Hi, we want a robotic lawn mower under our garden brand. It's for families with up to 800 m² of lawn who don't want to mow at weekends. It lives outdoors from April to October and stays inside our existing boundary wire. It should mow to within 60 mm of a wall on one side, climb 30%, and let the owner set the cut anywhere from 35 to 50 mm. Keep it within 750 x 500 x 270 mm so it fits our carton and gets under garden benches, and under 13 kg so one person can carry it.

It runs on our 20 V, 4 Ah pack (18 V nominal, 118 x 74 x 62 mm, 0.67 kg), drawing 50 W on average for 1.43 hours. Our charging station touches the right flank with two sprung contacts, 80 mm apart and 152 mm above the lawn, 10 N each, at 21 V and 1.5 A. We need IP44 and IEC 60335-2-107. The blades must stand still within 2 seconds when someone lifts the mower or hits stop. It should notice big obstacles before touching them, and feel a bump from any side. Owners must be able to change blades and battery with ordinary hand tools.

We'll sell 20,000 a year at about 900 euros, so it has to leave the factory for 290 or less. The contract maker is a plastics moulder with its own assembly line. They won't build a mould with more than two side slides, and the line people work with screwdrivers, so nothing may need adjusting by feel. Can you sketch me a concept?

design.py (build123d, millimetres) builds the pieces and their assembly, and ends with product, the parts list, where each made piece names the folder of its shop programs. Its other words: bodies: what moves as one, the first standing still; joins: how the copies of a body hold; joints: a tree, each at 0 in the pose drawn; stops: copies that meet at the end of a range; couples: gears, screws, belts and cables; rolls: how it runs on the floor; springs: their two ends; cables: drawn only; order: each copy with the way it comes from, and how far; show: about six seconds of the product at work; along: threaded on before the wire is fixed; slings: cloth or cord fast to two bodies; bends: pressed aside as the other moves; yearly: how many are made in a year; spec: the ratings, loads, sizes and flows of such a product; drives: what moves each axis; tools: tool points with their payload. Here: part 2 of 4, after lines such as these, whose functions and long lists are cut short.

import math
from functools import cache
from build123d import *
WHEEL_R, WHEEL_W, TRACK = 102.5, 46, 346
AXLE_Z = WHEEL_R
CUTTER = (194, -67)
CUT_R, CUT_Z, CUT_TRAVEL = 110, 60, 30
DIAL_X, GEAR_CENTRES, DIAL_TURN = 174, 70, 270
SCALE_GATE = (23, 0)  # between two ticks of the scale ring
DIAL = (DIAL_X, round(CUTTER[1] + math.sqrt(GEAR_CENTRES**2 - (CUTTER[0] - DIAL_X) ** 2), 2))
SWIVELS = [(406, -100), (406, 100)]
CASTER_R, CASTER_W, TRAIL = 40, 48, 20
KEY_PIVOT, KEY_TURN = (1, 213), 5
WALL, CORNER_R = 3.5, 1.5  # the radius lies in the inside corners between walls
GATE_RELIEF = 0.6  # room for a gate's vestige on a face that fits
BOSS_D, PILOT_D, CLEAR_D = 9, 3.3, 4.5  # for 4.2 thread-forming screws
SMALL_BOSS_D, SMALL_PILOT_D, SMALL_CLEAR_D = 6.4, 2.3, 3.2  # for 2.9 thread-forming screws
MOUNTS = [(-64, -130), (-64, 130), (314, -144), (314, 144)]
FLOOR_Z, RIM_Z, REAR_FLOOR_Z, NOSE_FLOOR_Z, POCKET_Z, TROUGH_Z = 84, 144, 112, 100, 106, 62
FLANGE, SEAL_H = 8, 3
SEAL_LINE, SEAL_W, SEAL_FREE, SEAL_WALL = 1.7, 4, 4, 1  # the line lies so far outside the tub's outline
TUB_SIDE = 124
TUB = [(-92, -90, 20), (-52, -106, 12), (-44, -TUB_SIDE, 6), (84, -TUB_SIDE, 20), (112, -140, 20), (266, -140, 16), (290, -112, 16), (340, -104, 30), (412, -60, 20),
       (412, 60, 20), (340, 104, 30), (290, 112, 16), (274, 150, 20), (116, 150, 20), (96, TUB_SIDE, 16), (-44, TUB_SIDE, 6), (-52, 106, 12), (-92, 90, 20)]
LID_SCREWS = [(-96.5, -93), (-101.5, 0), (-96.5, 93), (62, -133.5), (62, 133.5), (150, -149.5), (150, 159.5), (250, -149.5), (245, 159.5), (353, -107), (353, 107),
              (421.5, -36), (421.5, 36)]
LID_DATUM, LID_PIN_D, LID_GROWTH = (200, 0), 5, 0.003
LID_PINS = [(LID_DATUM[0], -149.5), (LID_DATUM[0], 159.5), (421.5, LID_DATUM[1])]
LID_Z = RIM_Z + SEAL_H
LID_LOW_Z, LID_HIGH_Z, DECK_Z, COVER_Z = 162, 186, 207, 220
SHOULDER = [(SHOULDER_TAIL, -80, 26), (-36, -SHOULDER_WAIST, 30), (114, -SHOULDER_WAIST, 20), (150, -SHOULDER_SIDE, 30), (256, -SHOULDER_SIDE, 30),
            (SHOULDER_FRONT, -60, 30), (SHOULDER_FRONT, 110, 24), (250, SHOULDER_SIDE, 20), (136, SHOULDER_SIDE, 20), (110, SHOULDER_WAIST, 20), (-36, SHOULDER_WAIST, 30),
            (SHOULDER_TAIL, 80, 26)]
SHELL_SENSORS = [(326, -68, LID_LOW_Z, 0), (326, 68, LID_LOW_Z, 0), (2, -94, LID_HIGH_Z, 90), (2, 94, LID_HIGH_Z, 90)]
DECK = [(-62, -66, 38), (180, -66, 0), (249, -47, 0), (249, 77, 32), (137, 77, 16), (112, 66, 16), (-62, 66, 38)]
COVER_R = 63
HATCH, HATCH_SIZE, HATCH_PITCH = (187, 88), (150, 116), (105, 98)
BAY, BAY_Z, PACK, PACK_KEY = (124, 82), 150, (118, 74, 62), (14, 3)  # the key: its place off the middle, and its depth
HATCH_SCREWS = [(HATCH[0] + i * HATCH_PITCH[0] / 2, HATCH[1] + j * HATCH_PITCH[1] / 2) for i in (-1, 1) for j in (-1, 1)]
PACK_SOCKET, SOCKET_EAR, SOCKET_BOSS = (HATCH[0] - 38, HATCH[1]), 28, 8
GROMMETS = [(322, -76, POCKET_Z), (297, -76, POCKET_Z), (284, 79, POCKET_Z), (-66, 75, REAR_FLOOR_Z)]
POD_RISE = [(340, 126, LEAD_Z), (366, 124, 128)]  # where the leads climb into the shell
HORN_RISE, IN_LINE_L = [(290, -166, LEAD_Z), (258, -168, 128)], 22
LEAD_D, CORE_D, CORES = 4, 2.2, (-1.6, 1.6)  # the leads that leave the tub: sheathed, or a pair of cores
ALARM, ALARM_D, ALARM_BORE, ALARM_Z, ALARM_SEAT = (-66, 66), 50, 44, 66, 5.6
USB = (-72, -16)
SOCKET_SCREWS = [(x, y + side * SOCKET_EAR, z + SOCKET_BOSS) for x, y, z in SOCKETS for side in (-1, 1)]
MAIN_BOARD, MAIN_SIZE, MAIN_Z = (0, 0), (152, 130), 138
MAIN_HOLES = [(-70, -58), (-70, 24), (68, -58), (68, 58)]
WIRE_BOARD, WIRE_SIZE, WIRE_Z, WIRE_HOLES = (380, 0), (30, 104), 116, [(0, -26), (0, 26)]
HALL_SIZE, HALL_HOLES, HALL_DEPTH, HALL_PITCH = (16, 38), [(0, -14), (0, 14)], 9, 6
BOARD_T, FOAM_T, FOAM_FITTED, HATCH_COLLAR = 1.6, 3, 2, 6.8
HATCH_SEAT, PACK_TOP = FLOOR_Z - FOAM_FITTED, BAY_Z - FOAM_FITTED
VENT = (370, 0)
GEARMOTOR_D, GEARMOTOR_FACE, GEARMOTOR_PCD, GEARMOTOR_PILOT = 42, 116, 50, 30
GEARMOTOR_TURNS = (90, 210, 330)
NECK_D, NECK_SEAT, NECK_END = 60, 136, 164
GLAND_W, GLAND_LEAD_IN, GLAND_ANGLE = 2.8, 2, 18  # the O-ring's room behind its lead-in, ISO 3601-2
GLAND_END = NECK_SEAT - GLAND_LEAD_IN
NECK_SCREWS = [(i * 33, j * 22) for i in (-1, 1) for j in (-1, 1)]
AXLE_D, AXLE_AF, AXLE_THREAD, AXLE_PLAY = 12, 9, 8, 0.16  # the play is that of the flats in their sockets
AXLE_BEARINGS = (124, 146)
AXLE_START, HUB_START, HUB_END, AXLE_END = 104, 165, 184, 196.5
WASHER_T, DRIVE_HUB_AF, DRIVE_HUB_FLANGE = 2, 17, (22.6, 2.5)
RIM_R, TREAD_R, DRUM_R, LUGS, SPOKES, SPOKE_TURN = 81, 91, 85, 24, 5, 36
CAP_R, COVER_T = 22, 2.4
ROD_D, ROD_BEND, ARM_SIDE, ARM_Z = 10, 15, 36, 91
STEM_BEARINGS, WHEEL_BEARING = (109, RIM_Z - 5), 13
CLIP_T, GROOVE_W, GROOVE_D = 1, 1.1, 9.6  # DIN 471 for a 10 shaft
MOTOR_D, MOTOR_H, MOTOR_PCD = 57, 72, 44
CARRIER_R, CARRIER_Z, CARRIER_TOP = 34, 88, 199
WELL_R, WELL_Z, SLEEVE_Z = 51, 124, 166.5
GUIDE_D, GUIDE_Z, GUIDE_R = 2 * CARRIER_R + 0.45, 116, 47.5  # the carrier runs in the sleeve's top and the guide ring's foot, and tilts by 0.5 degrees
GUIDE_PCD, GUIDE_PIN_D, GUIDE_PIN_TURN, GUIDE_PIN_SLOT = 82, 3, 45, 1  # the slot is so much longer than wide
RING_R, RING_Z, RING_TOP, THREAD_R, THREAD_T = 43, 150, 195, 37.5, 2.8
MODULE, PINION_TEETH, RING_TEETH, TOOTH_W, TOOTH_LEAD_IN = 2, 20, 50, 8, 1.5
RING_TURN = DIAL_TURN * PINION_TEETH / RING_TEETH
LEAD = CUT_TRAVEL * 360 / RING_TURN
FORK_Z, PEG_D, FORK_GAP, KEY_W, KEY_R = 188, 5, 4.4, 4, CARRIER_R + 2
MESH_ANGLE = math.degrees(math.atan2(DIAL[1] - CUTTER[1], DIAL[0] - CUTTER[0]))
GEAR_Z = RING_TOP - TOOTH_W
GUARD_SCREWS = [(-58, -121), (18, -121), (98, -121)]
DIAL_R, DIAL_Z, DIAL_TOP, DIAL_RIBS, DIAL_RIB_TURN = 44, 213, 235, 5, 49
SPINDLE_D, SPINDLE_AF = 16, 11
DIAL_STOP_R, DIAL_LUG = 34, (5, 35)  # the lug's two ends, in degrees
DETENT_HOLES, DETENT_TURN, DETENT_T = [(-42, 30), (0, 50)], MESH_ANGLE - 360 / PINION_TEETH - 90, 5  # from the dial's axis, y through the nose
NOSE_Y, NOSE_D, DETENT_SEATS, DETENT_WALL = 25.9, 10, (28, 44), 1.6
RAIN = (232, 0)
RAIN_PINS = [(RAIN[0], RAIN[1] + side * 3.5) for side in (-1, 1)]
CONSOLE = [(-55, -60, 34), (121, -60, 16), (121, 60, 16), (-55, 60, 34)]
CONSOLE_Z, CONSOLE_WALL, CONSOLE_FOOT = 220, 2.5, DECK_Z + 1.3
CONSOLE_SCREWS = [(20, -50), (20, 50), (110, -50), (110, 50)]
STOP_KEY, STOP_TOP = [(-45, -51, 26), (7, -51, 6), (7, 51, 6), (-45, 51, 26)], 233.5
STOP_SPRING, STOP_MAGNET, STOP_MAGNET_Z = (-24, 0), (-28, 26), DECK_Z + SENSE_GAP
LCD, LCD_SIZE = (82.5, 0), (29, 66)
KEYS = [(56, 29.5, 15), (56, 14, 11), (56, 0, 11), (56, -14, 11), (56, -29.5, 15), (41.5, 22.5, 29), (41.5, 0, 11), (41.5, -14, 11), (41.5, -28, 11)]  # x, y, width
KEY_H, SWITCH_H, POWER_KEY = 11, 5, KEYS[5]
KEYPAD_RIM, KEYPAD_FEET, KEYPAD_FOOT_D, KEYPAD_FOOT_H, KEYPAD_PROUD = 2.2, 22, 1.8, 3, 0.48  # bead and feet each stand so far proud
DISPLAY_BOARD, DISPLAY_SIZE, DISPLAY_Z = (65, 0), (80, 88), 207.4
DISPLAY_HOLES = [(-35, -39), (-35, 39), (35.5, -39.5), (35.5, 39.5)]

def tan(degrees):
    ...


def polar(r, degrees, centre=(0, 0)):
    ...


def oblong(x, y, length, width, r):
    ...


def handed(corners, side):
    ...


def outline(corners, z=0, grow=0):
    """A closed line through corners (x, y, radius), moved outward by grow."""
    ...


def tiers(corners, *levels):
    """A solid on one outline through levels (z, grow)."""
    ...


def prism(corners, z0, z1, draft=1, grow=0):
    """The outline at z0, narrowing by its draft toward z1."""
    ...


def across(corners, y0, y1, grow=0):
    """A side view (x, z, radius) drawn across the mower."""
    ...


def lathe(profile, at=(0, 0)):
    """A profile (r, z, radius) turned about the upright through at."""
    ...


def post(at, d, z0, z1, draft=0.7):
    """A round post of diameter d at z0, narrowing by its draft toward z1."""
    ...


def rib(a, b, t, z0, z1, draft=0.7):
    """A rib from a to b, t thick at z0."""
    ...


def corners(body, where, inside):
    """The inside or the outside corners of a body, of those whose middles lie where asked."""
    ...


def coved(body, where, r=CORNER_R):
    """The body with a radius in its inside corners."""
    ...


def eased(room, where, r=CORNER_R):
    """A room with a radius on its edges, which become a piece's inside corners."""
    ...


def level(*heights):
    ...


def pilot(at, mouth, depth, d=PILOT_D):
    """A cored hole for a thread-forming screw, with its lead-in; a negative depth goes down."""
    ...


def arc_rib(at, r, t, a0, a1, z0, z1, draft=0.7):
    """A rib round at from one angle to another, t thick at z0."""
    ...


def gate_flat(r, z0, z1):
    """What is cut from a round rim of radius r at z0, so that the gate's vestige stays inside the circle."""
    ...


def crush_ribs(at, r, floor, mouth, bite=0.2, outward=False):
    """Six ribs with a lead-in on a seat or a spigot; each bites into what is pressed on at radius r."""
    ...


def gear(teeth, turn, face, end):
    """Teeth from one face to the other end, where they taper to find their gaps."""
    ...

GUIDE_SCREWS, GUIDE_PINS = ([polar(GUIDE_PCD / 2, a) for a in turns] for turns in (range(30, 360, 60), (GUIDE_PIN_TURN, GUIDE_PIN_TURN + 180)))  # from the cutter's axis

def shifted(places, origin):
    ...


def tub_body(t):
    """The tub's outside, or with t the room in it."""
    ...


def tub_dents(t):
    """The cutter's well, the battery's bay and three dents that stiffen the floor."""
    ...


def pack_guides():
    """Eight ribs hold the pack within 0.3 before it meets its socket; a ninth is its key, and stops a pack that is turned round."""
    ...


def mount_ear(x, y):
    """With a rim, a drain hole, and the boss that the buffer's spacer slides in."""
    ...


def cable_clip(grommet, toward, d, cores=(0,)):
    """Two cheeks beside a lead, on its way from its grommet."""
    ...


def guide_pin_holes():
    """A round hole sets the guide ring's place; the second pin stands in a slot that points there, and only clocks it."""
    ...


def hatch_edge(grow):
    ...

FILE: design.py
@cache
def tub_blank():
    flange, (low, high), well = RIM_Z - WALL, STEM_BEARINGS, WELL_Z + 1
    with BuildPart() as room:
        add([eased(tub_body(WALL) - tub_dents(WALL), lambda spot: spot.Z < FLOOR_Z + 2 * WALL), prism(TUB, LID_Z, 170, 0, 1) - tub_dents(WALL)])
        # the carrier's guide and the height ring's seat, floor ribs, and bosses for the hatch, the sockets and the boards
        guide = [post(CUTTER, 2 * CARRIER_R + 6.8, well, SLEEVE_Z), Pos(*CUTTER) * prism(oblong(0, 0, 2 * KEY_R + 6.6, KEY_W + 6.4, 1), well, RING_Z)]
        guide += [lathe([(RING_R + 2, well), (RING_R + 7.6, well), (RING_R + 7, RING_Z + 6), (RING_R + 5.1, RING_Z + 6), (RING_R + 4.5, RING_Z + 5.4),
                         (RING_R + 4, WELL_Z + WALL, CORNER_R), (RING_R + 2, WELL_Z + WALL)], CUTTER)]
        guide += [rib(polar(CARRIER_R + 2, a, CUTTER), polar(RING_R + 6, a, CUTTER), 2.8, well, RING_Z) for a in range(0, 360, 60)]
        ribs = [rib((x, -160), (x, 160), 2.8, TROUGH_Z, z) for x, z in ((112, FLOOR_Z + 18), (264, FLOOR_Z + 18), (354, NOSE_FLOOR_Z + 12))]
        ribs += [rib((46, y), (410, y), 2.8, TROUGH_Z, FLOOR_Z + 16) for y in (0, 26)]
        bosses = [post(at, BOSS_D, FLOOR_Z, FLOOR_Z + 16) for at in HATCH_SCREWS] + [post(at, SMALL_BOSS_D + 0.2, at[2] - SOCKET_BOSS - 1, at[2]) for at in SOCKET_SCREWS]
        bosses += [post(at, 7.4, MAIN_Z, FLOOR_Z, -0.7) for at in shifted(MAIN_HOLES, MAIN_BOARD)]
        bosses += [post(at, SMALL_BOSS_D, WIRE_Z, FLOOR_Z, -0.7) for at in shifted(WIRE_HOLES, WIRE_BOARD)]
        add(guide + ribs + bosses, mode=Mode.SUBTRACT)
    with BuildPart() as tub:
        # the flange with the seal's groove, the ears for the shell's mounts and the casters' outriggers
        add([coved(tub_body(0) + prism(TUB, RIM_Z, flange, 1, FLANGE), level(flange, FLOOR_Z)), prism(TUB, RIM_Z - 1, 165, 1, -0.65),
             prism(TUB, RIM_Z - 1, LID_Z, 1, FLANGE - 1) - prism(TUB, RIM_Z - 2, LID_Z + 1, -1, 4),
             *(mount_ear(*at) for at in MOUNTS),
             *(prism(handed([(352, 80, 0), (404, 50, 0), (x + 16, abs(y) - 4, 12), (x + 10, abs(y) + 19, 14), (346, 104, 0)], math.copysign(1, y)), RIM_Z, flange)
               for x, y in SWIVELS)])
        posts = [post(at, BOSS_D + 0.4, RIM_Z, z) for at in LID_SCREWS for z in (LID_Z, RIM_Z - 13)]
        posts += [post(at, BOSS_D + 0.4, RIM_Z, z) for at in LID_PINS for z in (LID_Z, flange)]
        posts += [lathe([(0, RIM_Z), (LID_PIN_D / 2 + 0.03, RIM_Z), (LID_PIN_D / 2 - 0.04, LID_Z + 4), (1.3, LID_Z + 6), (0, LID_Z + 6)], at) for at in LID_PINS]
        posts += [post(at, 25, RIM_Z, low) for at in SWIVELS]
        posts += [post(ALARM, ALARM_D, REAR_FLOOR_Z + 1, ALARM_Z, 1)]
        ribs = [rib((x, y), (wall_x, math.copysign(wall_y, y)), 2.8, RIM_Z - 1, low + 2) for x, y in SWIVELS for wall_x, wall_y in ((398, 62), (356, 88))]
        ribs += [rib(at, (at[0] - 14, at[1] + dy), 2.4, RIM_Z - 1, RIM_Z - 12) for at in LID_SCREWS[-2:] for dy in (-14, 14)]
        ribs += [rib((-56, y), (-8, y), 3.2, REAR_FLOOR_Z + 2, TROUGH_Z - 6) & across([(-53, 116), (-49, 58, 14), (-12, 58), (-10, 116)], -150, 150)
                 for y in (-97, -63, -27, 10, 100)]
        ribs += [rib((-39.5, 64), (-12, 64), 3, TROUGH_Z + 6, TROUGH_Z - 4, 1)]
        ribs += [rib((-13, y), (3, y), 2.8, TROUGH_Z + 1, TROUGH_Z - 4, 3) for y in (-117, -82, -46, -10, 36, 82, 117)]
        # rims round the hatch and the USB flap, and clips for the shell's leads
        ribs += [prism(edge, z + 1, z - h, 1, t) - prism(edge, z + 2, z - h - 1, -1) for edge, t, z, h in ((hatch_edge(0.4), 1.8, FLOOR_Z, 4),
                 (oblong(USB[0], USB[1] + 5, 28, 78, 5), 2.2, REAR_FLOOR_Z, 3))]
        ribs += [*cable_clip(GROMMETS[0], handed(POD_RISE, -1)[0], LEAD_D), *cable_clip(GROMMETS[1], HORN_RISE[0], CORE_D, CORES),
                 *cable_clip(GROMMETS[2], POD_RISE[0], LEAD_D)]
        add(posts + ribs)
        add(room.part, mode=Mode.SUBTRACT)
        well, bay, *dents = tub_dents(0)
        pot = lathe([(0, ALARM_Z - 0.1), (ALARM_BORE / 2, ALARM_Z - 0.1), (ALARM_BORE / 2 - 0.6, REAR_FLOOR_Z, 3), (0, REAR_FLOOR_Z)], ALARM)
        # ribbed seats for two 6800 bearings in each caster's tower
        tower = [(0, low - 1), (10, low - 1), (10, low), (9.59, low + 0.5), (9.54, low + 5), (8.3, low + 5), (8.7, high), (9.54, high), (9.59, RIM_Z - 0.5), (10, RIM_Z),
                 (10, RIM_Z + 1), (0, RIM_Z + 1)]
        holes = [lathe(tower, at) - crush_ribs(at, 9.5, low + 5, low) - crush_ribs(at, 9.5, high, RIM_Z) for at in SWIVELS]
        # the sleeve is narrowest at its top; slots for the carrier's keys and pegs; holes for the guide ring's screws and pins
        r = GUIDE_D / 2
        sleeve = [lathe([(0, WELL_Z), (r + 0.42, WELL_Z), (r, SLEEVE_Z - 0.6), (r + 0.5, SLEEVE_Z), (0, SLEEVE_Z)]),
                  prism(oblong(0, 0, 2 * KEY_R + 0.4, KEY_W + 0.2, 0), RING_Z, WELL_Z, -0.6), prism(oblong(0, 0, 2 * KEY_R + 8, PEG_D + 3, 0), RING_Z, SLEEVE_Z + 1, -4),
                  *(post(at, SMALL_CLEAR_D + 0.2, WELL_Z - 1, WELL_Z + WALL, 0) for at in GUIDE_SCREWS), *guide_pin_holes()]
        holes += [Pos(*CUTTER) * cut for cut in sleeve] + [post(at, 2.6, flange - 1, LID_Z + 1, 1) for at in LID_PINS]
        holes += [pilot(at, FLOOR_Z, 13.5) for at in HATCH_SCREWS]
        holes += [pilot(at, LID_Z, -14) for at in LID_SCREWS]
        holes += [pilot(at, at[2], -8.4, SMALL_PILOT_D) for at in SOCKET_SCREWS]
        holes += [pilot(at, z, -12, SMALL_PILOT_D) for places, z in ((shifted(MAIN_HOLES, MAIN_BOARD), MAIN_Z), (shifted(WIRE_HOLES, WIRE_BOARD), WIRE_Z))
                  for at in places]
        holes += [post(at, 4.2, MAIN_Z - 14.5, 70, -0.7) for at in shifted(MAIN_HOLES, MAIN_BOARD)]
        holes += [post(at, 12, at[2] - 1, at[2] + WALL + 1, 0) for at in GROMMETS]
        holes += [prism(oblong(*USB, 18, 40, 4), REAR_FLOOR_Z - 0.1, REAR_FLOOR_Z + WALL + 0.1), prism(oblong(*PACK_SOCKET, 16.4, 34.4, 2), BAY_Z - 1, BAY_Z + WALL + 1)]
        add([well, bay - pack_guides(), *dents, pot, *holes], mode=Mode.SUBTRACT)
    return tub.part


def neck_port(side):
    """The plane for a side wall's collar, bosses and bore, at the axle's height, z outward from the mower's middle."""
    return Plane((0, 0, AXLE_Z), (1, 0, 0), (0, side, 0))


def neck_bore(side):
    """With the O-ring's seat, and a lead-in at its mouth that is wider than the free ring."""
    r, floor, past = NECK_D / 2, GLAND_END - GLAND_W, 0.1
    return neck_port(side) * lathe([(0, TUB_SIDE - 9), (r - 0.1, TUB_SIDE - 9), (r + 0.15, floor), (r + 1.25, floor), (r + 1.3, GLAND_END, 1),
                                    (r + 1.3 + (GLAND_LEAD_IN + past) * tan(GLAND_ANGLE), NECK_SEAT + past), (0, NECK_SEAT + past)])


@cache
def make_tub():
    with BuildPart() as tub:
        collars = [neck_port(side) * post((0, 0), NECK_D + 7.4, TUB_SIDE - 2, NECK_SEAT) for side in (-1, 1)]
        at_root = lambda spot: abs(math.hypot(spot.X, spot.Z - AXLE_Z) - NECK_D / 2 - 3.7) < 0.1 and TUB_SIDE - 2 < abs(spot.Y) < TUB_SIDE
        add([coved(tub_blank() + collars, at_root, 1), *(neck_port(side) * post(at, BOSS_D, TUB_SIDE - 2, NECK_SEAT) for side in (-1, 1) for at in NECK_SCREWS)])
        add([neck_port(side) * rib((0, side * (NECK_D / 2 + 2)), (0, side * (NECK_D / 2 + 7.5)), 2.8, TUB_SIDE - 2, NECK_SEAT) for side in (-1, 1)])
        add([neck_bore(side) for side in (-1, 1)] + [neck_port(side) * pilot(at, NECK_SEAT, -12) for side in (-1, 1) for at in NECK_SCREWS], mode=Mode.SUBTRACT)
    return tub.part


def make_main_seal():
    """Drawn at its free height; the lid squeezes it by a quarter."""
    line = outline(TUB, RIM_Z, SEAL_LINE)
    with BuildPart() as seal:
        # a hollow arch, soft enough for the lid to keep it squeezed between the screws
        with BuildSketch(Plane(line @ 0, x_dir=Vector(0, 0, 1).cross(line % 0), z_dir=line % 0)):
            SlotOverall(2 * SEAL_FREE, SEAL_W, rotation=90)
            SlotOverall(2 * (SEAL_FREE - SEAL_WALL), SEAL_W - 2 * SEAL_WALL, rotation=90, mode=Mode.SUBTRACT)
            Rectangle(2 * SEAL_W, 2 * SEAL_FREE, align=(Align.CENTER, Align.MIN), mode=Mode.INTERSECT)
        sweep(path=line)
    return seal.part


def lid_body(t):
    with BuildPart() as body:
        add(tiers(TUB, (LID_Z - t, 0.2 - t), (LID_LOW_Z - 3 - t * 0.4, -0.6 - t), (LID_LOW_Z - t, -3.4 - t * 0.4)))
        add(tiers(SHOULDER, (LID_LOW_Z - 6, -t), (LID_HIGH_Z - 3 - t * 0.4, -1 - t), (LID_HIGH_Z - t, -4 - t * 0.4)))
        add(tiers(DECK, (LID_HIGH_Z - 6, 0.8 - t), (DECK_Z - 2 - t * 0.7, -t), (DECK_Z - t, -2 - t * 0.7)))
        add(lathe([(0, LID_HIGH_Z - 7), (COVER_R + 1 - t, LID_HIGH_Z - 7), (COVER_R - t, COVER_Z - 8 - t * 0.4), (COVER_R - 8 - t * 0.4, COVER_Z - 1 - t),
                   (0, COVER_Z - t)], CUTTER))
        # the dish that the dial stands in
        add(lathe([(0, DIAL_Z - 2.5 - t), (DIAL_R + 4 + t * 0.3, DIAL_Z - 2.5 - t), (DIAL_R + 26 + t * 0.3, COVER_Z + 2 - t), (0, COVER_Z + 2 - t)], DIAL),
            mode=Mode.SUBTRACT)
        add(post(DIAL, 2 * (DIAL_R + 3.5 - t), DECK_Z - 8, DIAL_Z - 2.5 - t, 3))
    return body.part

# The boards hang under the lid with their sensors up: four for the shell, and one for the stop key.
HALL_BOARDS = [Pos(x, y, z - HALL_DEPTH) * Rot(180, 0, turn) for x, y, z, turn in (*SHELL_SENSORS, (*STOP_MAGNET, DECK_Z, 0))]
HALL_SCREWS = [tuple((place * Pos(*at)).position) for place in HALL_BOARDS for at in HALL_HOLES]
DETENT_PLACE = Pos(*DIAL) * Rot(Z=DETENT_TURN)
DETENT_SCREWS = [tuple((DETENT_PLACE * Pos(*at)).position)[:2] for at in DETENT_HOLES]


def lid_slot(at, width):
    """A hole in the flange, drawn out toward the datum by what lid and tub can differ there."""
    dx, dy = at[0] - LID_DATUM[0], at[1] - LID_DATUM[1]
    length = width + round(2 * LID_GROWTH * math.hypot(dx, dy), 1)
    return Pos(*at) * Rot(Z=math.degrees(math.atan2(dy, dx))) * prism(oblong(0, 0, length, width, width / 2 - 0.3), LID_Z, LID_Z + WALL + 1, -0.7)


@cache
def make_lid():
    dial_seat, r = DIAL_Z - 2.5, SPINDLE_D / 2
    with BuildPart() as room:
        # the dial's bearing, ribs that hold the height ring down, and bosses for the detent and the Hall boards
        bearing_root = lambda spot: level(dial_seat - WALL)(spot) and math.dist((spot.X, spot.Y), DIAL) < SPINDLE_D
        add(eased(lid_body(WALL) - post(DIAL, SPINDLE_D + 7.4, RING_TOP + 0.4, 230, -0.7), bearing_root))
        inside = [rib(polar(RING_R - 1, a, CUTTER), polar(COVER_R + 4, a, CUTTER), 2, RING_TOP + 0.4, 230, -0.7) for a in (200, 275, 350)]
        inside += [post(at, SMALL_BOSS_D, z, 230, -0.7) - pilot(at, z, depth, SMALL_PILOT_D) for *at, z, depth in [(*at, RING_TOP - 1, 9) for at in DETENT_SCREWS]
                   + [(*at, 7) for at in HALL_SCREWS]]
        add(inside, mode=Mode.SUBTRACT)
    with BuildPart() as lid:
        # the dial's collar and its stop; the stop key's rests, lower stop and spring spigot
        raised = [post(DIAL, SPINDLE_D + 8.6, dial_seat - 1, DIAL_Z),
                  arc_rib(DIAL, DIAL_STOP_R, 3, DIAL_LUG[1] + DIAL_TURN, DIAL_LUG[0] + 360, dial_seat - 1, DIAL_Z + 4)]
        raised += [prism(oblong(KEY_PIVOT[0], side * 53.7, 4.6, 2.6, 0), DECK_Z - 1, KEY_PIVOT[1] - 2.6) for side in (-1, 1)]
        raised += [prism(oblong(-43, 0, 3, 20, 0), DECK_Z - 1, KEY_PIVOT[1] - 45.5 * tan(KEY_TURN)),
                   post(STOP_SPRING, 7.6, DECK_Z - 1, DECK_Z + 3, 3) - post(STOP_SPRING, 3.6, DECK_Z + 4, DECK_Z, 3)]
        # the rain sensor's island, and the mark that the dial is read by
        raised += [prism(oblong(*RAIN, 12, 22, 5), DECK_Z - 1, DECK_Z + 0.8, 20),
                   rib(*(polar(d, MESH_ANGLE + 180, DIAL) for d in (68, 76)), 2, COVER_Z - 2, COVER_Z + 0.5, 5)]
        steps = level(LID_Z + WALL, LID_LOW_Z, LID_HIGH_Z, DECK_Z, dial_seat)
        add([coved(lid_body(0) + prism(TUB, LID_Z, LID_Z + WALL, 1, FLANGE), steps), *(post(at, 12, LID_Z, LID_Z + WALL, 1) for at in LID_SCREWS + LID_PINS), *raised])
        holes = [lathe([(0, RING_TOP), (r + 0.7, RING_TOP), (r + 0.1, RING_TOP + 1), (r + 0.3, DIAL_Z - 2.8), (r + 1.5, DIAL_Z - 2.8), (r + 1.5, DIAL_Z + 1),
                        (0, DIAL_Z + 1)], DIAL)]
        holes += [post(at, 3.1, DECK_Z - 5, DECK_Z + 3, 0) for at in RAIN_PINS]
        holes += [prism(oblong(*DISPLAY_BOARD, DISPLAY_SIZE[0] + 2, DISPLAY_SIZE[1] + 2, 3), DECK_Z + 1, DECK_Z - WALL - 1)]
        holes += [post(VENT, 6, LID_LOW_Z - WALL - 1, LID_LOW_Z + 1, -1)]
        holes += [lid_slot(at, CLEAR_D + 0.3) for at in LID_SCREWS] + [lid_slot(at, LID_PIN_D + 0.1) for at in LID_PINS]
        holes += [post(at, SMALL_CLEAR_D, DECK_Z - WALL - 1, DECK_Z + 1, 0) for at in CONSOLE_SCREWS]
        add([room.part, *holes], mode=Mode.SUBTRACT)
    return lid.part


def make_hatch():
    seat, dish = HATCH_SEAT, oblong(*HATCH, BAY[0] + 4, BAY[1] + 2, 20)
    with BuildPart() as room:
        add(tiers(dish, (seat + 1, -3.2), (seat - 7.6, -4.3), (seat - 8.6, -5.3)))
        add([rib((HATCH[0] + dx, HATCH[1] - 45), (HATCH[0] + dx, HATCH[1] + 45), 2.2, seat - 10, seat + 2) for dx in (-36, 0, 36)], mode=Mode.SUBTRACT)
    with BuildPart() as hatch:
        add([prism(hatch_edge(0), seat, seat - WALL), tiers(dish, (seat - 1, 0), (seat - 9, -1), (seat - 12, -4)),
             prism(hatch_edge(-0.3), seat - 1, seat - 6.5) - prism(hatch_edge(-2.4), seat - 0.5, seat - 7, -1)])
        # collars pass through the gasket, so that the screws clamp solid plastic
        add([post(at, d, seat - 1, z) for at in HATCH_SCREWS for d, z in ((16, seat - 7), (HATCH_COLLAR, FLOOR_Z))])
        add([room.part, *(post(at, 9.6, seat - WALL, seat - 13, -1) + post(at, CLEAR_D, FLOOR_Z + 1, seat - WALL - 1, -0.6) for at in HATCH_SCREWS)], mode=Mode.SUBTRACT)
        # ribs that carry the pack
        add([rib((HATCH[0] + dx, HATCH[1] - 32), (HATCH[0] + dx, HATCH[1] + 32), 1.7, seat - 1, PACK_TOP - PACK[2], 1) for dx in (-36, 0, 36)])
    return hatch.part


# Gaskets of closed-cell foam, drawn free and squeezed by a third: the outline, the window, the screws' places and holes, and the thickness.
HATCH_GASKET = (hatch_edge(-1), oblong(*HATCH, BAY[0] + 4, BAY[1] + 2.8, 12), HATCH_SCREWS, HATCH_COLLAR + 0.2, FOAM_T)
CONSOLE_GASKET = ([(11.5, -59.8, 2), (120.8, -59.8, 15.8), (120.8, 59.8, 15.8), (11.5, 59.8, 2)], oblong(*DISPLAY_BOARD, DISPLAY_SIZE[0] + 3, DISPLAY_SIZE[1] + 3, 3),
                  CONSOLE_SCREWS, SMALL_BOSS_D + 0.4, 2)
PACK_PAD = oblong(HATCH[0] + 14, HATCH[1], 70, 50, 4)  # presses the pack onto the hatch's ribs


def flat_gasket(edge, window, holes, d, t):
    with BuildPart() as gasket:
        add(prism(edge, 0, t, 0))
        add(prism(window, 0, t, 0), mode=Mode.SUBTRACT)
        with Locations(*holes):
            Hole(d / 2)
    return gasket.part


def make_hatch_gasket():
    return flat_gasket(*HATCH_GASKET)


def make_console_gasket():
    return flat_gasket(*CONSOLE_GASKET)


def make_battery_pad():
    with BuildPart() as pad:
        add(prism(PACK_PAD, 0, FOAM_T, 0))
    return pad.part


def make_usb_flap():
    with BuildPart() as flap:
        add(prism(oblong(0, 0, 24, 48, 6), 0, -2.4, 6))
        add(prism(oblong(0, 28, 10, 12, 3), 0, -1.6, 6))  # the finger tab
        add(prism(oblong(0, 0, 19, 41, 4.5), 0, 3.2, 4))
        add(prism(oblong(0, 0, 13, 35, 2), 3.6, 0, 2), mode=Mode.SUBTRACT)
    return flap.part


def make_alarm_cap():
    r, plug = ALARM_D / 2 - 0.8, ALARM_BORE / 2
    with BuildPart() as cap:
        add(lathe([(0, -2), (r - 0.3, -2), (r, 0), (plug - 0.06, 0), (plug - 0.12, 5), (plug - 0.6, ALARM_SEAT), (plug - 2.4, ALARM_SEAT), (plug - 2.6, 0, 1), (0, 0)]))
        add(crush_ribs((0, 0), plug, 0, ALARM_SEAT, 0.13, outward=True))
        # the sound's way out
        add([prism(oblong(0, y, length, 1.8, 0.8), -3, 1, 0) for y, length in ((-8, 8), (-4, 12), (0, 16), (4, 20))], mode=Mode.SUBTRACT)
    return cap.part


# ================================================================ console
@cache
def make_console():
    foot, under, board, (x, z) = CONSOLE_FOOT, CONSOLE_Z - CONSOLE_WALL, DISPLAY_Z + BOARD_T, KEY_PIVOT
    with BuildPart() as room:
        add(tiers(CONSOLE, (foot - 1, -CONSOLE_WALL + 0.1), (CONSOLE_Z - 5, -3), (under - 1, -4.4), (under, -7.4)))
        # the wall between the stop key and the sealed room, the trunnions' bearings and the bosses
        seat = across([(x - 2.7, foot), (x + 2.7, foot), (x + 2.6, z + 2.6, 2.55), (x - 2.6, z + 2.6, 2.55)], -70, 70)
        inside = [rib((14, -70), (14, 70), 2.2, foot - 2, CONSOLE_Z, -0.7)]
        inside += [prism(oblong(x, side * 53.7, 10, 2.8, 0), foot + 1.4, CONSOLE_Z, -0.7) - seat for side in (-1, 1)]
        inside += [post(at, SMALL_BOSS_D, board, CONSOLE_Z, -0.7) for at in shifted(DISPLAY_HOLES, DISPLAY_BOARD)]
        add(inside, mode=Mode.SUBTRACT)
    with BuildPart() as console:
        add([tiers(CONSOLE, (foot, 0), (CONSOLE_Z - 4, -0.6), (CONSOLE_Z - 1.4, -3)), prism(CONSOLE, CONSOLE_Z - 2, CONSOLE_Z, 10, -5.2)])
        holes = [pilot(at, board, 8.6, SMALL_PILOT_D) for at in shifted(DISPLAY_HOLES, DISPLAY_BOARD)]
        holes += [prism(STOP_KEY, under - 1, CONSOLE_Z + 1, 0, 0.8), *(prism(oblong(*at, KEY_H + 0.5, w + 0.5, 2.7), under - 1, CONSOLE_Z + 1, 0) for *at, w in KEYS)]
        holes += [prism(oblong(*LCD, LCD_SIZE[0] - 4, LCD_SIZE[1] - 4, 1), under - 1, CONSOLE_Z, 0),
                  prism(oblong(*LCD, *LCD_SIZE, 3), CONSOLE_Z - WINDOW_T, CONSOLE_Z + 1, 0, 0.1)]
        # the seam round the keys' field
        field = [(12, -52.5, 1.5), (113.5, -52.5, 9), (113.5, 52.5, 9), (12, 52.5, 1.5)]
        holes += [prism(field, CONSOLE_Z - 0.4, CONSOLE_Z + 1, -5) - prism(field, CONSOLE_Z - 1, CONSOLE_Z + 2, 5, -0.7)]
        # two notches drain the stop key's room
        add([room.part, *holes, *(prism(oblong(CONSOLE[0][0], side * 18, 10, 12, 0), foot - 1, foot + 2.9, 8) for side in (-1, 1))], mode=Mode.SUBTRACT)
        # its bosses pass through the gasket and stand on the lid
        add([post(at, SMALL_BOSS_D, DECK_Z, under + 0.5, -0.7) - pilot(at, DECK_Z, 10.2, SMALL_PILOT_D) for at in CONSOLE_SCREWS])
    return console.part


WINDOW, WINDOW_T = oblong(0, 0, *LCD_SIZE, 3), 1


def make_window():
    with BuildPart() as window:
        add(prism(WINDOW, 0, WINDOW_T, 0))
    return window.part


def make_keypad():
    """A mat whose beaded rim, drawn free, is squeezed by a tenth between the board and the console's top; each key's pip stands over its switch."""
    under, board, edge = CONSOLE_Z - CONSOLE_WALL, DISPLAY_Z + BOARD_T, oblong(49.5, 0, 31.4, 82, 2)
    sole, line = board - KEYPAD_PROUD, outline(edge, 0, -KEYPAD_RIM / 2)
    with BuildPart() as keypad:
        add([prism(edge, under, sole + KEYPAD_FOOT_H), prism(edge, under - 0.5, under + KEYPAD_PROUD, 1, -0.3) - prism(edge, under - 1, under + 1, -1, -1.7)])
        add(prism(edge, under - 1.2, board - 2, -1, -KEYPAD_RIM), mode=Mode.SUBTRACT)
        # the rim stands on soft feet, which press the bead all round without bowing board and console apart
        add([post(tuple(line @ (k / KEYPAD_FEET)), KEYPAD_FOOT_D, sole + KEYPAD_FOOT_H, sole, 3) for k in range(KEYPAD_FEET)])
        add([prism(oblong(x, y, KEY_H, w, 2.5), under - 0.5, CONSOLE_Z + 1.1, 3) for x, y, w in KEYS]
            + [post((x, y), 4, under - 1, board + SWITCH_H + 0.45, 3) for x, y, w in KEYS])
    return keypad.part


@cache
def make_stop_key():
    x, z = KEY_PIVOT
    with BuildPart() as key:
        add(tiers(STOP_KEY, (z, 0), (CONSOLE_Z + 3, -0.4), (STOP_TOP - 2, -4.6), (STOP_TOP, -7)))
        add(prism(oblong(-46, 0, 6, 30, 0), z, CONSOLE_Z - CONSOLE_WALL - 1.05))  # catches under the console
        with BuildSketch(Plane.XZ):
            with Locations((x, z)):
                Circle(2.4)
        extrude(amount=55.2, both=True)
        add(tiers(STOP_KEY, (z - 4, -2.2), (CONSOLE_Z + 2.5, -2.8), (STOP_TOP - 3.4, -6.6), (STOP_TOP - 2.4, -8)), mode=Mode.SUBTRACT)
        # the spring's spigot and the magnet's holder
        add(post(STOP_SPRING, 7.6, STOP_TOP - 1, STOP_TOP - 7, 3) - post(STOP_SPRING, 3.6, STOP_TOP - 8, STOP_TOP - 2.4, 3))
        add(post(STOP_MAGNET, 13.6, STOP_TOP - 1, STOP_MAGNET_Z) - post(STOP_MAGNET, 10.1, STOP_MAGNET_Z - 1, STOP_MAGNET_Z + 3, 0)
            - post(STOP_MAGNET, 9.2, STOP_MAGNET_Z, STOP_TOP - 2.4))
    return key.part


# ================================================================ wheel drive; z runs outward along the axle from the centre line
GEARMOTOR_SCREWS = [polar(GEARMOTOR_PCD / 2, a) for a in GEARMOTOR_TURNS]


def flats(d, af, z0, z1, draft=0):
    return post((0, 0), d, z0, z1, draft) & prism(oblong(0, 0, af, d + 4, 0), z0, z1, draft)


@cache
def make_neck():
    (inner, outer), r, face, spigot = AXLE_BEARINGS, NECK_D / 2, GEARMOTOR_FACE, GEARMOTOR_PILOT / 2
    gussets = lathe([(0, NECK_SEAT), (33, NECK_SEAT), (32, NECK_SEAT + 9), (15, NECK_END - 7), (0, NECK_END - 7)])
    with BuildPart() as neck:
        # the flange, the spigot that carries the gearmotor and the O-ring, with a shoulder that pushes the ring past the tub's lead-in, and the nose
        add([prism(oblong(0, 0, 78, 70, 9), NECK_SEAT, NECK_SEAT + WALL),
             lathe([(r + 1.15, NECK_SEAT + 1), (r + 1.1, GLAND_END), (r - 0.33, GLAND_END, 0.3), (r - 0.4, GLAND_END - 5), (r - 1.1, GLAND_END - 6), (r - 1.4, GEARMOTOR_FACE),
                    (r - 3.8, GEARMOTOR_FACE), (r - 4.2, NECK_SEAT + 1)]),
             lathe([(0, GEARMOTOR_FACE), (17.5, GEARMOTOR_FACE), (17.75, NECK_SEAT + 1), (17.4, NECK_END - 2), (0, NECK_END - 2)])])
        fillet(corners(neck.solid(), lambda spot: level(NECK_SEAT, NECK_SEAT + WALL)(spot) and math.hypot(spot.X, spot.Y) < r, True), 1)
        add([*(rib(polar(15, a), polar(35, a), 2.6, NECK_SEAT + 1, NECK_END - 6) & gussets for a in range(0, 360, 60)), *(post(at, 6.8, NECK_SEAT + 1, GEARMOTOR_FACE)
                for at in GEARMOTOR_SCREWS)])
        # one core forms the gearmotor's ribbed pilot and the first of two ribbed seats for 6001 bearings; the bore of a 12 x 30 x 7 shaft seal
        seats = lathe([(0, face), (spigot + 0.7, face), (spigot + 0.2, face + 0.5), (spigot + 0.16, face + 4.5), (14.6, face + 4.5), (14.5, inner), (14.12, inner + 0.5),
                       (14.04, inner + 8), (12.8, inner + 8), (13, outer), (14.04, outer), (14.13, NECK_END - 9), (14.96, NECK_END - 9), (15.03, NECK_END - 2.5),
                       (15.5, NECK_END - 1.9), (0, NECK_END - 1.9)])
        seats -= crush_ribs((0, 0), spigot, face + 4.5, face, 0.1) + crush_ribs((0, 0), 14, inner + 8, inner) + crush_ribs((0, 0), 14, outer, outer + 8.6)
        add([seats, *(pilot(at, GEARMOTOR_FACE, 21, 2.8) for at in GEARMOTOR_SCREWS), *(post(at, CLEAR_D, NECK_SEAT - 1, NECK_SEAT + WALL + 1, 0) for at in NECK_SCREWS)],
            mode=Mode.SUBTRACT)
    return neck.part


AXLE_COLLAR, AXLE_GROOVE, AXLE_RELIEF = 16, 11.5, 6.2  # the groove: DIN 471 for a 12 shaft
COLLAR_START, GROOVE_START, FLATS_END = AXLE_BEARINGS[0] - 4, AXLE_BEARINGS[1] + 8, GEARMOTOR_FACE + 2
RELIEF_START, THREAD_START = HUB_END - 0.2, HUB_END + 1.8  # the nut clamps the steel hub against the ends of the flats


def make_axle():
    r, m, collar_end = AXLE_D / 2, AXLE_THREAD / 2, AXLE_BEARINGS[0]
    with BuildPart() as axle:
        add(lathe([(0, AXLE_START), (r - 0.6, AXLE_START), (r, AXLE_START + 0.6), (r, COLLAR_START), (AXLE_COLLAR / 2, COLLAR_START), (AXLE_COLLAR / 2, collar_end),
                   (r, collar_end), (r, GROOVE_START),
                   (AXLE_GROOVE / 2, GROOVE_START), (AXLE_GROOVE / 2, GROOVE_START + GROOVE_W), (r, GROOVE_START + GROOVE_W), (r, RELIEF_START - 0.6),
                   (r - 0.6, RELIEF_START), (AXLE_RELIEF / 2, RELIEF_START),
                   (AXLE_RELIEF / 2, THREAD_START), (m, THREAD_START), (m, AXLE_END - 0.9), (m - 0.9, AXLE_END), (0, AXLE_END)]))
        add([prism(oblong(side * (AXLE_AF / 2 + 3), 0, 6, 16, 0), z0, z1, 0) for z0, z1 in ((AXLE_START - 1, FLATS_END), (HUB_START, HUB_END)) for side in (-1, 1)],
            mode=Mode.SUBTRACT)
    return axle.part


def drive_hub_hexagon(z0, z1):
    return prism([(*at, 2) for at in hexagon(DRIVE_HUB_AF)], z0, z1, 0)


def drive_hub_blank():
    (flange_d, flange_t), start, end = DRIVE_HUB_FLANGE, HUB_START - TRACK / 2, HUB_END - TRACK / 2
    return post((0, 0), flange_d, start, start + flange_t, 0) + drive_hub_hexagon(start, end)


def drive_hub_bore(over=0):
    return flats(AXLE_D + 0.06, AXLE_AF + AXLE_PLAY, HUB_START - TRACK / 2 - over, HUB_END - TRACK / 2 + over)


def make_drive_hub():
    """Moulded into the rim: at 6 N m the axle's flats press on steel, and its hexagon on the plastic with 8 MPa."""
    with BuildPart() as hub:
        add(drive_hub_blank())
        add(drive_hub_bore(), mode=Mode.SUBTRACT)
    return hub.part


RIM_SEAT = [(DRUM_R + 0.6, -WHEEL_W / 2), (DRUM_R, WHEEL_W / 2 - 3.4), (RIM_R + 0.1, WHEEL_W / 2 - 3), (RIM_R, WHEEL_W / 2)]  # where the tread lies
COVER_SEAT = DRUM_R - 1.6


@cache
def make_rim():
    """Five pairs of hollow spokes on a closed web; z outward from the wheel's middle."""
    face, web, back = WHEEL_W / 2, WHEEL_W / 2 - 10, -WHEEL_W / 2
    hub_start, hub_end, turns = HUB_START - TRACK / 2, HUB_END - TRACK / 2, [Rot(Z=360 * k / SPOKES) for k in range(SPOKES)]

    def hollows(t):
        """The slot in each pair of spokes, the wedge between two pairs, and the cup under the cap."""
        slot = prism([(24.5, -7.4, 2), (69.5, -4.6, 2.5), (69.5, 4.6, 2.5), (24.5, 7.4, 2)], face + 1, web - t, 1.5, t)
        wedge = prism([(33, 0, 2), (*polar(80, -24.6), 0), (90, 0, 0), (*polar(80, 24.6), 0)], face + 1, web - t, 1.5, t) & post((0, 0), 143 + 2 * t, face + 1, web - t,
                1.5)
        return [turn * hollow for turn in turns for hollow in (slot, Rot(Z=180 / SPOKES) * wedge)] + [post((0, 0), 2 * CAP_R - 3.9 + 2 * t, face + 0.1, hub_end - t)]

    with BuildPart() as room:
        add(lathe([(0, back - 1), (COVER_SEAT + 0.1, back - 1), (COVER_SEAT, back + COVER_T), (DRUM_R - 2.75, back + COVER_T), (DRUM_R - WALL, face - 6.8),
                   (RIM_R - WALL + 0.1, face - 5.8), (RIM_R - WALL, face - WALL), (0, face - WALL)]))
        add(hollows(3.2), mode=Mode.SUBTRACT)
        # the hub and its ribs
        add([post((0, 0), 25, hub_start, face, -0.7),
             *(Rot(Z=360 * k / SPOKES / 2) * rib((7, 0), (DRUM_R, 0), 2, hub_start + 1, face, -0.7) for k in range(2 * SPOKES))], mode=Mode.SUBTRACT)
    with BuildPart() as rim:
        add(lathe([(0, back), *RIM_SEAT, (0, face)]))
        add([room.part, *hollows(0), drive_hub_blank()], mode=Mode.SUBTRACT)
    return rim.part


def make_wheel_cover():
    """Welded into the rim's back, round the neck; five windows drain the wheel."""
    back = -WHEEL_W / 2
    with BuildPart() as cover:
        add(post((0, 0), 2 * COVER_SEAT - 0.1, back, back + COVER_T, 1))
        window = prism(oblong(73, 0, 9, 11, 1), back - 1, back + COVER_T + 1, -1)
        add(gate_flat(COVER_SEAT - 0.05, back, back + COVER_T), mode=Mode.SUBTRACT)
        add([post((0, 0), 56, back - 1, back + COVER_T + 1, -1), *(Rot(Z=360 * (k + 0.25) / SPOKES) * window for k in range(SPOKES))], mode=Mode.SUBTRACT)
    return cover.part


@cache
def make_tread():
    face = WHEEL_W / 2
    lug = [(TREAD_R - 2, -5.4, 0), (TREAD_R + 3, -3.2, 6), (WHEEL_R, -1.6, 0.8), (WHEEL_R, 1.6, 0.8), (TREAD_R + 3, 3.2, 6), (TREAD_R - 2, 5.4, 0)]
    with BuildPart() as tread:
        add(lathe([*RIM_SEAT, (TREAD_R - 0.4, face), (TREAD_R, 0), (TREAD_R - 0.4, -face)]))
        add([Rot(Z=360 * (k + (side < 0) / 2) / LUGS) * prism(lug, 0, side * face, 0.7) for k in range(LUGS) for side in (-1, 1)])
    return tread.part


def make_wheel_cap():
    with BuildPart() as cap:
        add(lathe([(0, 3.6), (CAP_R - 2, 3), (CAP_R - 0.3, 1.8), (CAP_R, 0), (CAP_R - 2.02, 0), (CAP_R - 2.12, -6), (CAP_R - 2.5, -6.6), (CAP_R - 3.6, -6.6),
                   (CAP_R - 3.8, 1), (0, 1.6)]))
        add(crush_ribs((0, 0), CAP_R - 1.95, 0, -6.6, 0.09, outward=True))
    return cap.part


# ================================================================ casters
ARM_PATH = [(-TRAIL, -WHEEL_BEARING - 8.5, CASTER_R), (-TRAIL, ARM_SIDE, CASTER_R), (0, ARM_SIDE, ARM_Z), (0, 0, ARM_Z), (0, 0, RIM_Z + 4)]
STEM_GROOVES = (STEM_BEARINGS[0] - GROOVE_W, STEM_BEARINGS[1] + 5)
CASTER_PEGS = (30, 90, 150)
SPINDLE_GROOVE = -WHEEL_BEARING - 5 - GROOVE_W


def make_caster_arm():
    groove = lambda z: post((0, 0), ROD_D + 2, z, z + GROOVE_W, 0) - post((0, 0), GROOVE_D, z, z + GROOVE_W, 0)
    chamfer_ring = lathe([(ROD_D / 2 - 0.5, 0), (ROD_D / 2 + 0.5, 0), (ROD_D / 2 + 0.5, 1)])
    spindle = Plane((-TRAIL, 0, CASTER_R), z_dir=(0, 1, 0))
    with BuildPart() as arm:
        with BuildLine() as path:
            FilletPolyline(*ARM_PATH, radius=ROD_BEND)
        with BuildSketch(Plane(ARM_PATH[0], z_dir=(0, 1, 0))):
            Circle(ROD_D / 2)
        sweep(path=path.line)
        add([groove(z) for z in STEM_GROOVES] + [spindle * groove(SPINDLE_GROOVE)], mode=Mode.SUBTRACT)
        add([Plane(ARM_PATH[0], z_dir=(0, 1, 0)) * chamfer_ring, Plane(ARM_PATH[-1], z_dir=(0, 0, -1)) * chamfer_ring], mode=Mode.SUBTRACT)
    return arm.part


def make_caster_half():
    """Two are welded together on z = 0; each takes a 6800 bearing."""
    side, seat = CASTER_W / 2, WHEEL_BEARING
    with BuildPart() as half:
        add(lathe([(8.2, 0), (11.6, 0), (12, seat + 2), (15, seat + 2.4), (27, side - 3, 2), (CASTER_R - 5.2, side - 3, 4), (CASTER_R - 3.3, 9, 40), (CASTER_R - 3, 0),
                   (CASTER_R, 0), (CASTER_R - 0.3, 9, 43), (CASTER_R - 2.6, side, 7),
                   (26.3, side, 3), (14.4, seat + 5.2), (10, seat + 5.2), (9.59, seat + 4.7), (9.54, seat), (8.4, seat)]))
        add(crush_ribs((0, 0), 9.5, seat, seat + 5.2))
        # pegs on one side of the seam and sockets on the other locate the second half
        add([post(polar(CASTER_R - 1.6, a), 1.4, 0.5, -1.5, 2) for a in CASTER_PEGS])
        add([post(polar(CASTER_R - 1.6, -a), 1.5, -0.5, 1.8, 2) for a in CASTER_PEGS], mode=Mode.SUBTRACT)
    return half.part


# ================================================================ cutter; x and y are measured from the disc's axis
@cache
def carrier_blank():
    """The cup with a key and a fork of two pegs on each side.

    With the lid off it sinks until its rim lies on the sleeve, and so parks the height ring at 30; the lid goes on with the dial at that stop.
    """
    key = [(CARRIER_R - 1, WELL_Z + 2), (KEY_R, WELL_Z + 5), (KEY_R, FORK_Z - 11), (CARRIER_R - 1, FORK_Z - 11)]
    peg = lathe([(0, CARRIER_R - 1), (PEG_D / 2, CARRIER_R - 1), (PEG_D / 2, RING_R - 1.4), (PEG_D / 2 - 1.2, RING_R - 0.8), (0, RING_R - 0.8)])
    with BuildPart() as carrier:
        add(lathe([(0, CARRIER_Z), (CARRIER_R - 0.6, CARRIER_Z), (CARRIER_R, CARRIER_Z + 0.6), (CARRIER_R, CARRIER_TOP), (0, CARRIER_TOP)]))
        add(post((0, 0), 2 * THREAD_R - 1.2, SLEEVE_Z + CUT_TRAVEL, CARRIER_TOP, 0))
        add([Rot(Z=turn) * across(key, -KEY_W / 2, KEY_W / 2) for turn in (0, 180)])
        add([Plane((0, 0, FORK_Z + way * FORK_GAP), z_dir=(side, 0, 0)) * peg for side in (-1, 1) for way in (-1, 1)])
    return carrier.part


def carrier_room():
    """The cup's inside with the holes in its floor, drawn out upward."""
    with BuildPart() as room:
        add(lathe([(0, CARRIER_Z - 1), (12.55, CARRIER_Z - 1), (12.55, CARRIER_Z + WALL), (CARRIER_R - 3.8, CARRIER_Z + WALL, CORNER_R), (CARRIER_R - 2.4, CARRIER_TOP + 1),
                   (0, CARRIER_TOP + 1)]))
        add([post(at, CLEAR_D, CARRIER_Z - 1, CARRIER_Z + WALL + 1, 0) for at in MOTOR_SCREWS])
    return room.part


def make_carrier():
    with BuildPart() as carrier:
        add(carrier_blank())
        add(carrier_room(), mode=Mode.SUBTRACT)
    return carrier.part


def thread_rib(start):
    """One start of the ring's left-hand thread, which passes between a fork's pegs at every height, and the room that the core leaves under it."""
    h, ribs, rooms = THREAD_T / 2 / math.cos(math.atan(LEAD / (2 * math.pi * (RING_R - 3)))), [], []
    for k in range(13):
        u = k / 6 - 1
        a, wide = RING_TURN / 2 + u * (RING_TURN / 2 + 12), RING_TURN / 2 + u * (RING_TURN / 2 + 13)
        z, under = FORK_Z - LEAD * a / 360, FORK_Z - LEAD * wide / 360 - h
        ribs.append(Rot(Z=start + a) * Wire.make_polygon([(THREAD_R, 0, z - h - 1), (THREAD_R + 0.15, 0, z + h), (RING_R + 2, 0, z + h), (RING_R + 2, 0, z - h - 1)]))
        draft, lean = ((under - RING_Z + 1) * tan(angle) for angle in (0.9, 6))  # the mould shuts along the room's ends
        rooms.append(Rot(Z=start + wide) * Wire.make_polygon([(THREAD_R - 1, 0, under), (RING_R + 0.9, 0, under), (RING_R + 0.9 + draft, u * lean, RING_Z - 1),
                         (THREAD_R - 1, u * lean, RING_Z - 1)]))
    return Solid.make_loft(ribs), Solid.make_loft(rooms)


@cache
def make_height_ring():
    ribs, rooms = zip(*(thread_rib(start) for start in (0, 180)))
    with BuildPart() as ring:
        add(lathe([(0, RING_Z), (RING_R + 3.4, RING_Z), (RING_R + 3.9, RING_Z + 0.6), (RING_R + 4.4, GEAR_Z), (0, GEAR_Z)]))
        add(gear(RING_TEETH, MESH_ANGLE, GEAR_Z, RING_TOP))
        add(post((0, 0), 2 * RING_R, RING_Z - 1, RING_TOP + 1, -0.8), mode=Mode.SUBTRACT)
        add(list(ribs))
        add(list(rooms), mode=Mode.SUBTRACT)
    return ring.part


def hexagon(af):
    return [polar(af / 2 / math.cos(math.pi / 6), a) for a in range(0, 360, 60)]


@cache
def make_pinion():
    with BuildPart() as pinion:
        add(gear(PINION_TEETH, MESH_ANGLE + 180 + 180 / PINION_TEETH, RING_TOP, GEAR_Z))
        add(lathe([(0, RING_TOP - 1), (SPINDLE_D / 2, RING_TOP - 1), (SPINDLE_D / 2 - 0.2, DIAL_Z - 0.2), (SPINDLE_D / 2 - 0.6, DIAL_Z + 0.2), (0, DIAL_Z + 0.2)]))
        add(prism(hexagon(SPINDLE_AF), DIAL_Z, DIAL_Z + 7, 0.6))
        add(lathe([(0, GEAR_Z - 1), (15, GEAR_Z - 1), (14.8, RING_TOP - 3), (5.1, RING_TOP - 3), (4.6, DIAL_Z - 2.4), (CLEAR_D / 2, DIAL_Z - 2.4),
                   (CLEAR_D / 2 - 0.1, DIAL_Z + 8), (0, DIAL_Z + 8)]), mode=Mode.SUBTRACT)
    return pinion.part

def make_detent():
    """A coil spring presses the nose of a thin arm between the pinion's teeth, every 2 mm of height; the nose is blunt, so that the teeth lift it either way."""
    (root, anchor), (near, far), top, t = DETENT_HOLES, DETENT_SEATS, RING_TOP - 1, DETENT_WALL
    foot = top - DETENT_T
    with BuildPart() as detent:
        add([post(root, 9.4, top, foot), prism(oblong(*anchor, 10, 2 * (anchor[1] - far), 1.5), top, foot, 0.7), rib(root, anchor, t, top, foot)])
        add([rib(root, (-3, near - t / 2 - 0.1), t, top, foot), prism(oblong(0, near - 1, NOSE_D + 2, 2, 0.6), top, foot, 0.7)])
        add(post((0, NOSE_Y), NOSE_D, top, foot) & prism(oblong(0, 0, 2 * NOSE_D, 2 * (near - 1), 0), top, foot, 0))
        add([rib((0, seat - way), (0, seat + 3 * way), t, top, foot) for seat, way in ((near, 1), (far, -1))])
        cups = [post(root, 6.4, top - t, foot - 1, -0.7), prism(oblong(*anchor, 7, 9, 1), top - t, foot - 1, -0.7),
                post((0, NOSE_Y), NOSE_D - 2 * t, top + 1, foot - 1, -0.7) & prism(oblong(0, 0, 2 * NOSE_D, 2 * (near - t), 0), top + 1, foot - 1, -0.7)]
        add(cups + [post(at, SMALL_CLEAR_D, top + 1, foot - 1, 0) for at in DETENT_HOLES], mode=Mode.SUBTRACT)
    return detent.part


def dial_body(t):
    return lathe([(0, DIAL_Z - t), (DIAL_R - t, DIAL_Z - t), (DIAL_R - 0.5 - t, DIAL_Z + 6 - t / 2, 3), (28.6 - t / 2, DIAL_TOP - 3.4 - t * 0.8),
                  (28 - t, DIAL_TOP - t * 1.4), (0, DIAL_TOP - t * 1.4)])


def dial_grips(t):
    """Five pairs of hollow ribs."""
    crest = lathe([(0, DIAL_Z + 3), (DIAL_R - 0.8 - t, DIAL_Z + 3), (DIAL_R - 2.6 - t, DIAL_TOP - 5.4 - t, 3 - t), (27, DIAL_TOP - 0.4 - t * 1.3),
                   (0, DIAL_TOP - 0.4 - t * 1.3)])
    return [Rot(Z=DIAL_RIB_TURN + 360 * k / DIAL_RIBS) * (rib((24, side * 5.6), (DIAL_R + 1, side * 7.2), 7.6 - 2 * t, DIAL_Z + 2, DIAL_TOP, 1.5) & crest)
            for k in range(DIAL_RIBS) for side in (-1, 1)]


@cache
def make_dial():
    with BuildPart() as room:
        add([dial_body(2.4), *dial_grips(2.2)])
        # the socket for the pinion, its screw's boss, and the lug that ends the turn
        socket = post((0, 0), 17.4, DIAL_Z + 0.2, DIAL_TOP, -0.7) - prism(hexagon(SPINDLE_AF + 0.1), DIAL_Z, DIAL_TOP + 1, 0.6)
        add([socket, post((0, 0), 7.6, DIAL_Z + 7.2, DIAL_TOP, -0.7) - pilot((0, 0), DIAL_Z + 7.2, 11),
             arc_rib((0, 0), DIAL_STOP_R, 2.6, *DIAL_LUG, DIAL_Z, DIAL_TOP, -0.7)], mode=Mode.SUBTRACT)
    with BuildPart() as dial:
        add([dial_body(0), *dial_grips(0)])
        add([room.part, lathe([(19.9, DIAL_TOP - 1), (26.1, DIAL_TOP - 1), (26.1, DIAL_TOP + 1), (19.9, DIAL_TOP + 1)])], mode=Mode.SUBTRACT)
        add(post(SCALE_GATE, 3, DIAL_TOP - 0.9, DIAL_TOP - 1 - GATE_RELIEF, 10), mode=Mode.SUBTRACT)  # room for the vestige of the scale ring's gate
    return dial.part


def make_scale_ring():
    """A tick at every 5 mm of cutting height, a longer one at every 10."""
    with BuildPart() as ring:
        add(lathe([(20, 0), (26, 0), (25.9, 1.4), (20.1, 1.4)]))
        add([rib(polar(21 + 2 * (k % 2), a), polar(25, a), 1, 1.5, 1.1, 0) for k in range(7) for a in [MESH_ANGLE + 180 - DIAL_TURN * k / 6]], mode=Mode.SUBTRACT)
        add(post(SCALE_GATE, 4, -0.1, GATE_RELIEF, 10), mode=Mode.SUBTRACT)  # a dimple in its back for the gate
    return ring.part


BELLOWS_WALL, FOLDS, FOLD_PITCH, FOLD_START = 1.2, 3, 7, CARRIER_Z + 3
LIP_D, TOP_LIP_D, TOP_LIP_Z = 58, 2 * GUIDE_R - 5, WELL_Z - 0.8 * BELLOWS_WALL


def make_guide_ring():
    """The carrier's lower bearing. The bellows is slipped over it on the bench, and its screws are driven from inside the tub, within the bellows' seal."""
    r, plate, land = GUIDE_D / 2, WELL_Z - WALL, TOP_LIP_D / 2 - 0.6
    with BuildPart() as ring:
        add(lathe([(0, GUIDE_Z), (r + 2.7, GUIDE_Z), (r + 2.8, plate), (GUIDE_R, plate), (GUIDE_R - 0.05, TOP_LIP_Z), (land + 0.1, TOP_LIP_Z), (land, WELL_Z), (0, WELL_Z)]))
        add([prism(oblong(0, 0, 2 * KEY_R + 6, KEY_W + 6, 1), plate + 1, GUIDE_Z), *(post(at, SMALL_BOSS_D + 0.4, plate + 1, GUIDE_Z) for at in GUIDE_SCREWS)])
        add([lathe([(0, WELL_Z - 1), (GUIDE_PIN_D / 2, WELL_Z - 1), (GUIDE_PIN_D / 2 - 0.04, WELL_Z + 2.6), (1, WELL_Z + 3.2), (0, WELL_Z + 3.2)], at) for at in GUIDE_PINS])
        add(gate_flat(GUIDE_R, plate, WELL_Z), mode=Mode.SUBTRACT)
        bore = lathe([(0, GUIDE_Z), (r, GUIDE_Z), (r + 0.07, WELL_Z - 1), (r + 0.8, WELL_Z), (0, WELL_Z)])
        add([bore, prism(oblong(0, 0, 2 * KEY_R + 0.8, KEY_W + 0.8, 0), GUIDE_Z, WELL_Z, -1), *(pilot(at, WELL_Z, GUIDE_Z - WELL_Z, SMALL_PILOT_D) for at in GUIDE_SCREWS)],
            mode=Mode.SUBTRACT)
    return ring.part


def bellows_body(t):
    """Both lips are squeezed by a fifth: one between carrier and shield, one between guide ring and tub. The folds open out by the cutter's travel."""
    folds = [(51, FOLD_START + k * FOLD_PITCH / 2, 0.6) if k % 2 else (30, FOLD_START + k * FOLD_PITCH / 2, 1.8) for k in range(1, 2 * FOLDS + 1)]
    inside = [(-5, CARRIER_Z - 5), (CARRIER_R, CARRIER_Z - 5), (CARRIER_R, FOLD_START), *folds, (GUIDE_R, FOLD_START + (FOLDS + 0.5) * FOLD_PITCH - 0.5), (GUIDE_R, WELL_Z + 5),
              (-5, WELL_Z + 5)]
    section = Face(outline(inside, 0, t)) & Face(outline([(0, CARRIER_Z - t), (60, CARRIER_Z - t), (60, TOP_LIP_Z + t), (0, TOP_LIP_Z + t)]))
    return Solid.revolve(Plane.XZ * section.face(), 360, Axis.Z)


def bellows_room():
    return bellows_body(0) + [post((0, 0), LIP_D, CARRIER_Z - BELLOWS_WALL, CARRIER_Z + 1, 0), post((0, 0), TOP_LIP_D, TOP_LIP_Z - 1, TOP_LIP_Z + BELLOWS_WALL, 0)]


def make_bellows():
    with BuildPart() as bellows:
        add(bellows_body(BELLOWS_WALL))
        add(bellows_room(), mode=Mode.SUBTRACT)
    return bellows.part


GUARD_EDGE, MOTOR_SCREWS = GUARD_SCREWS[0][1] - 7, [polar(MOTOR_PCD / 2, a) for a in range(45, 360, 90)]
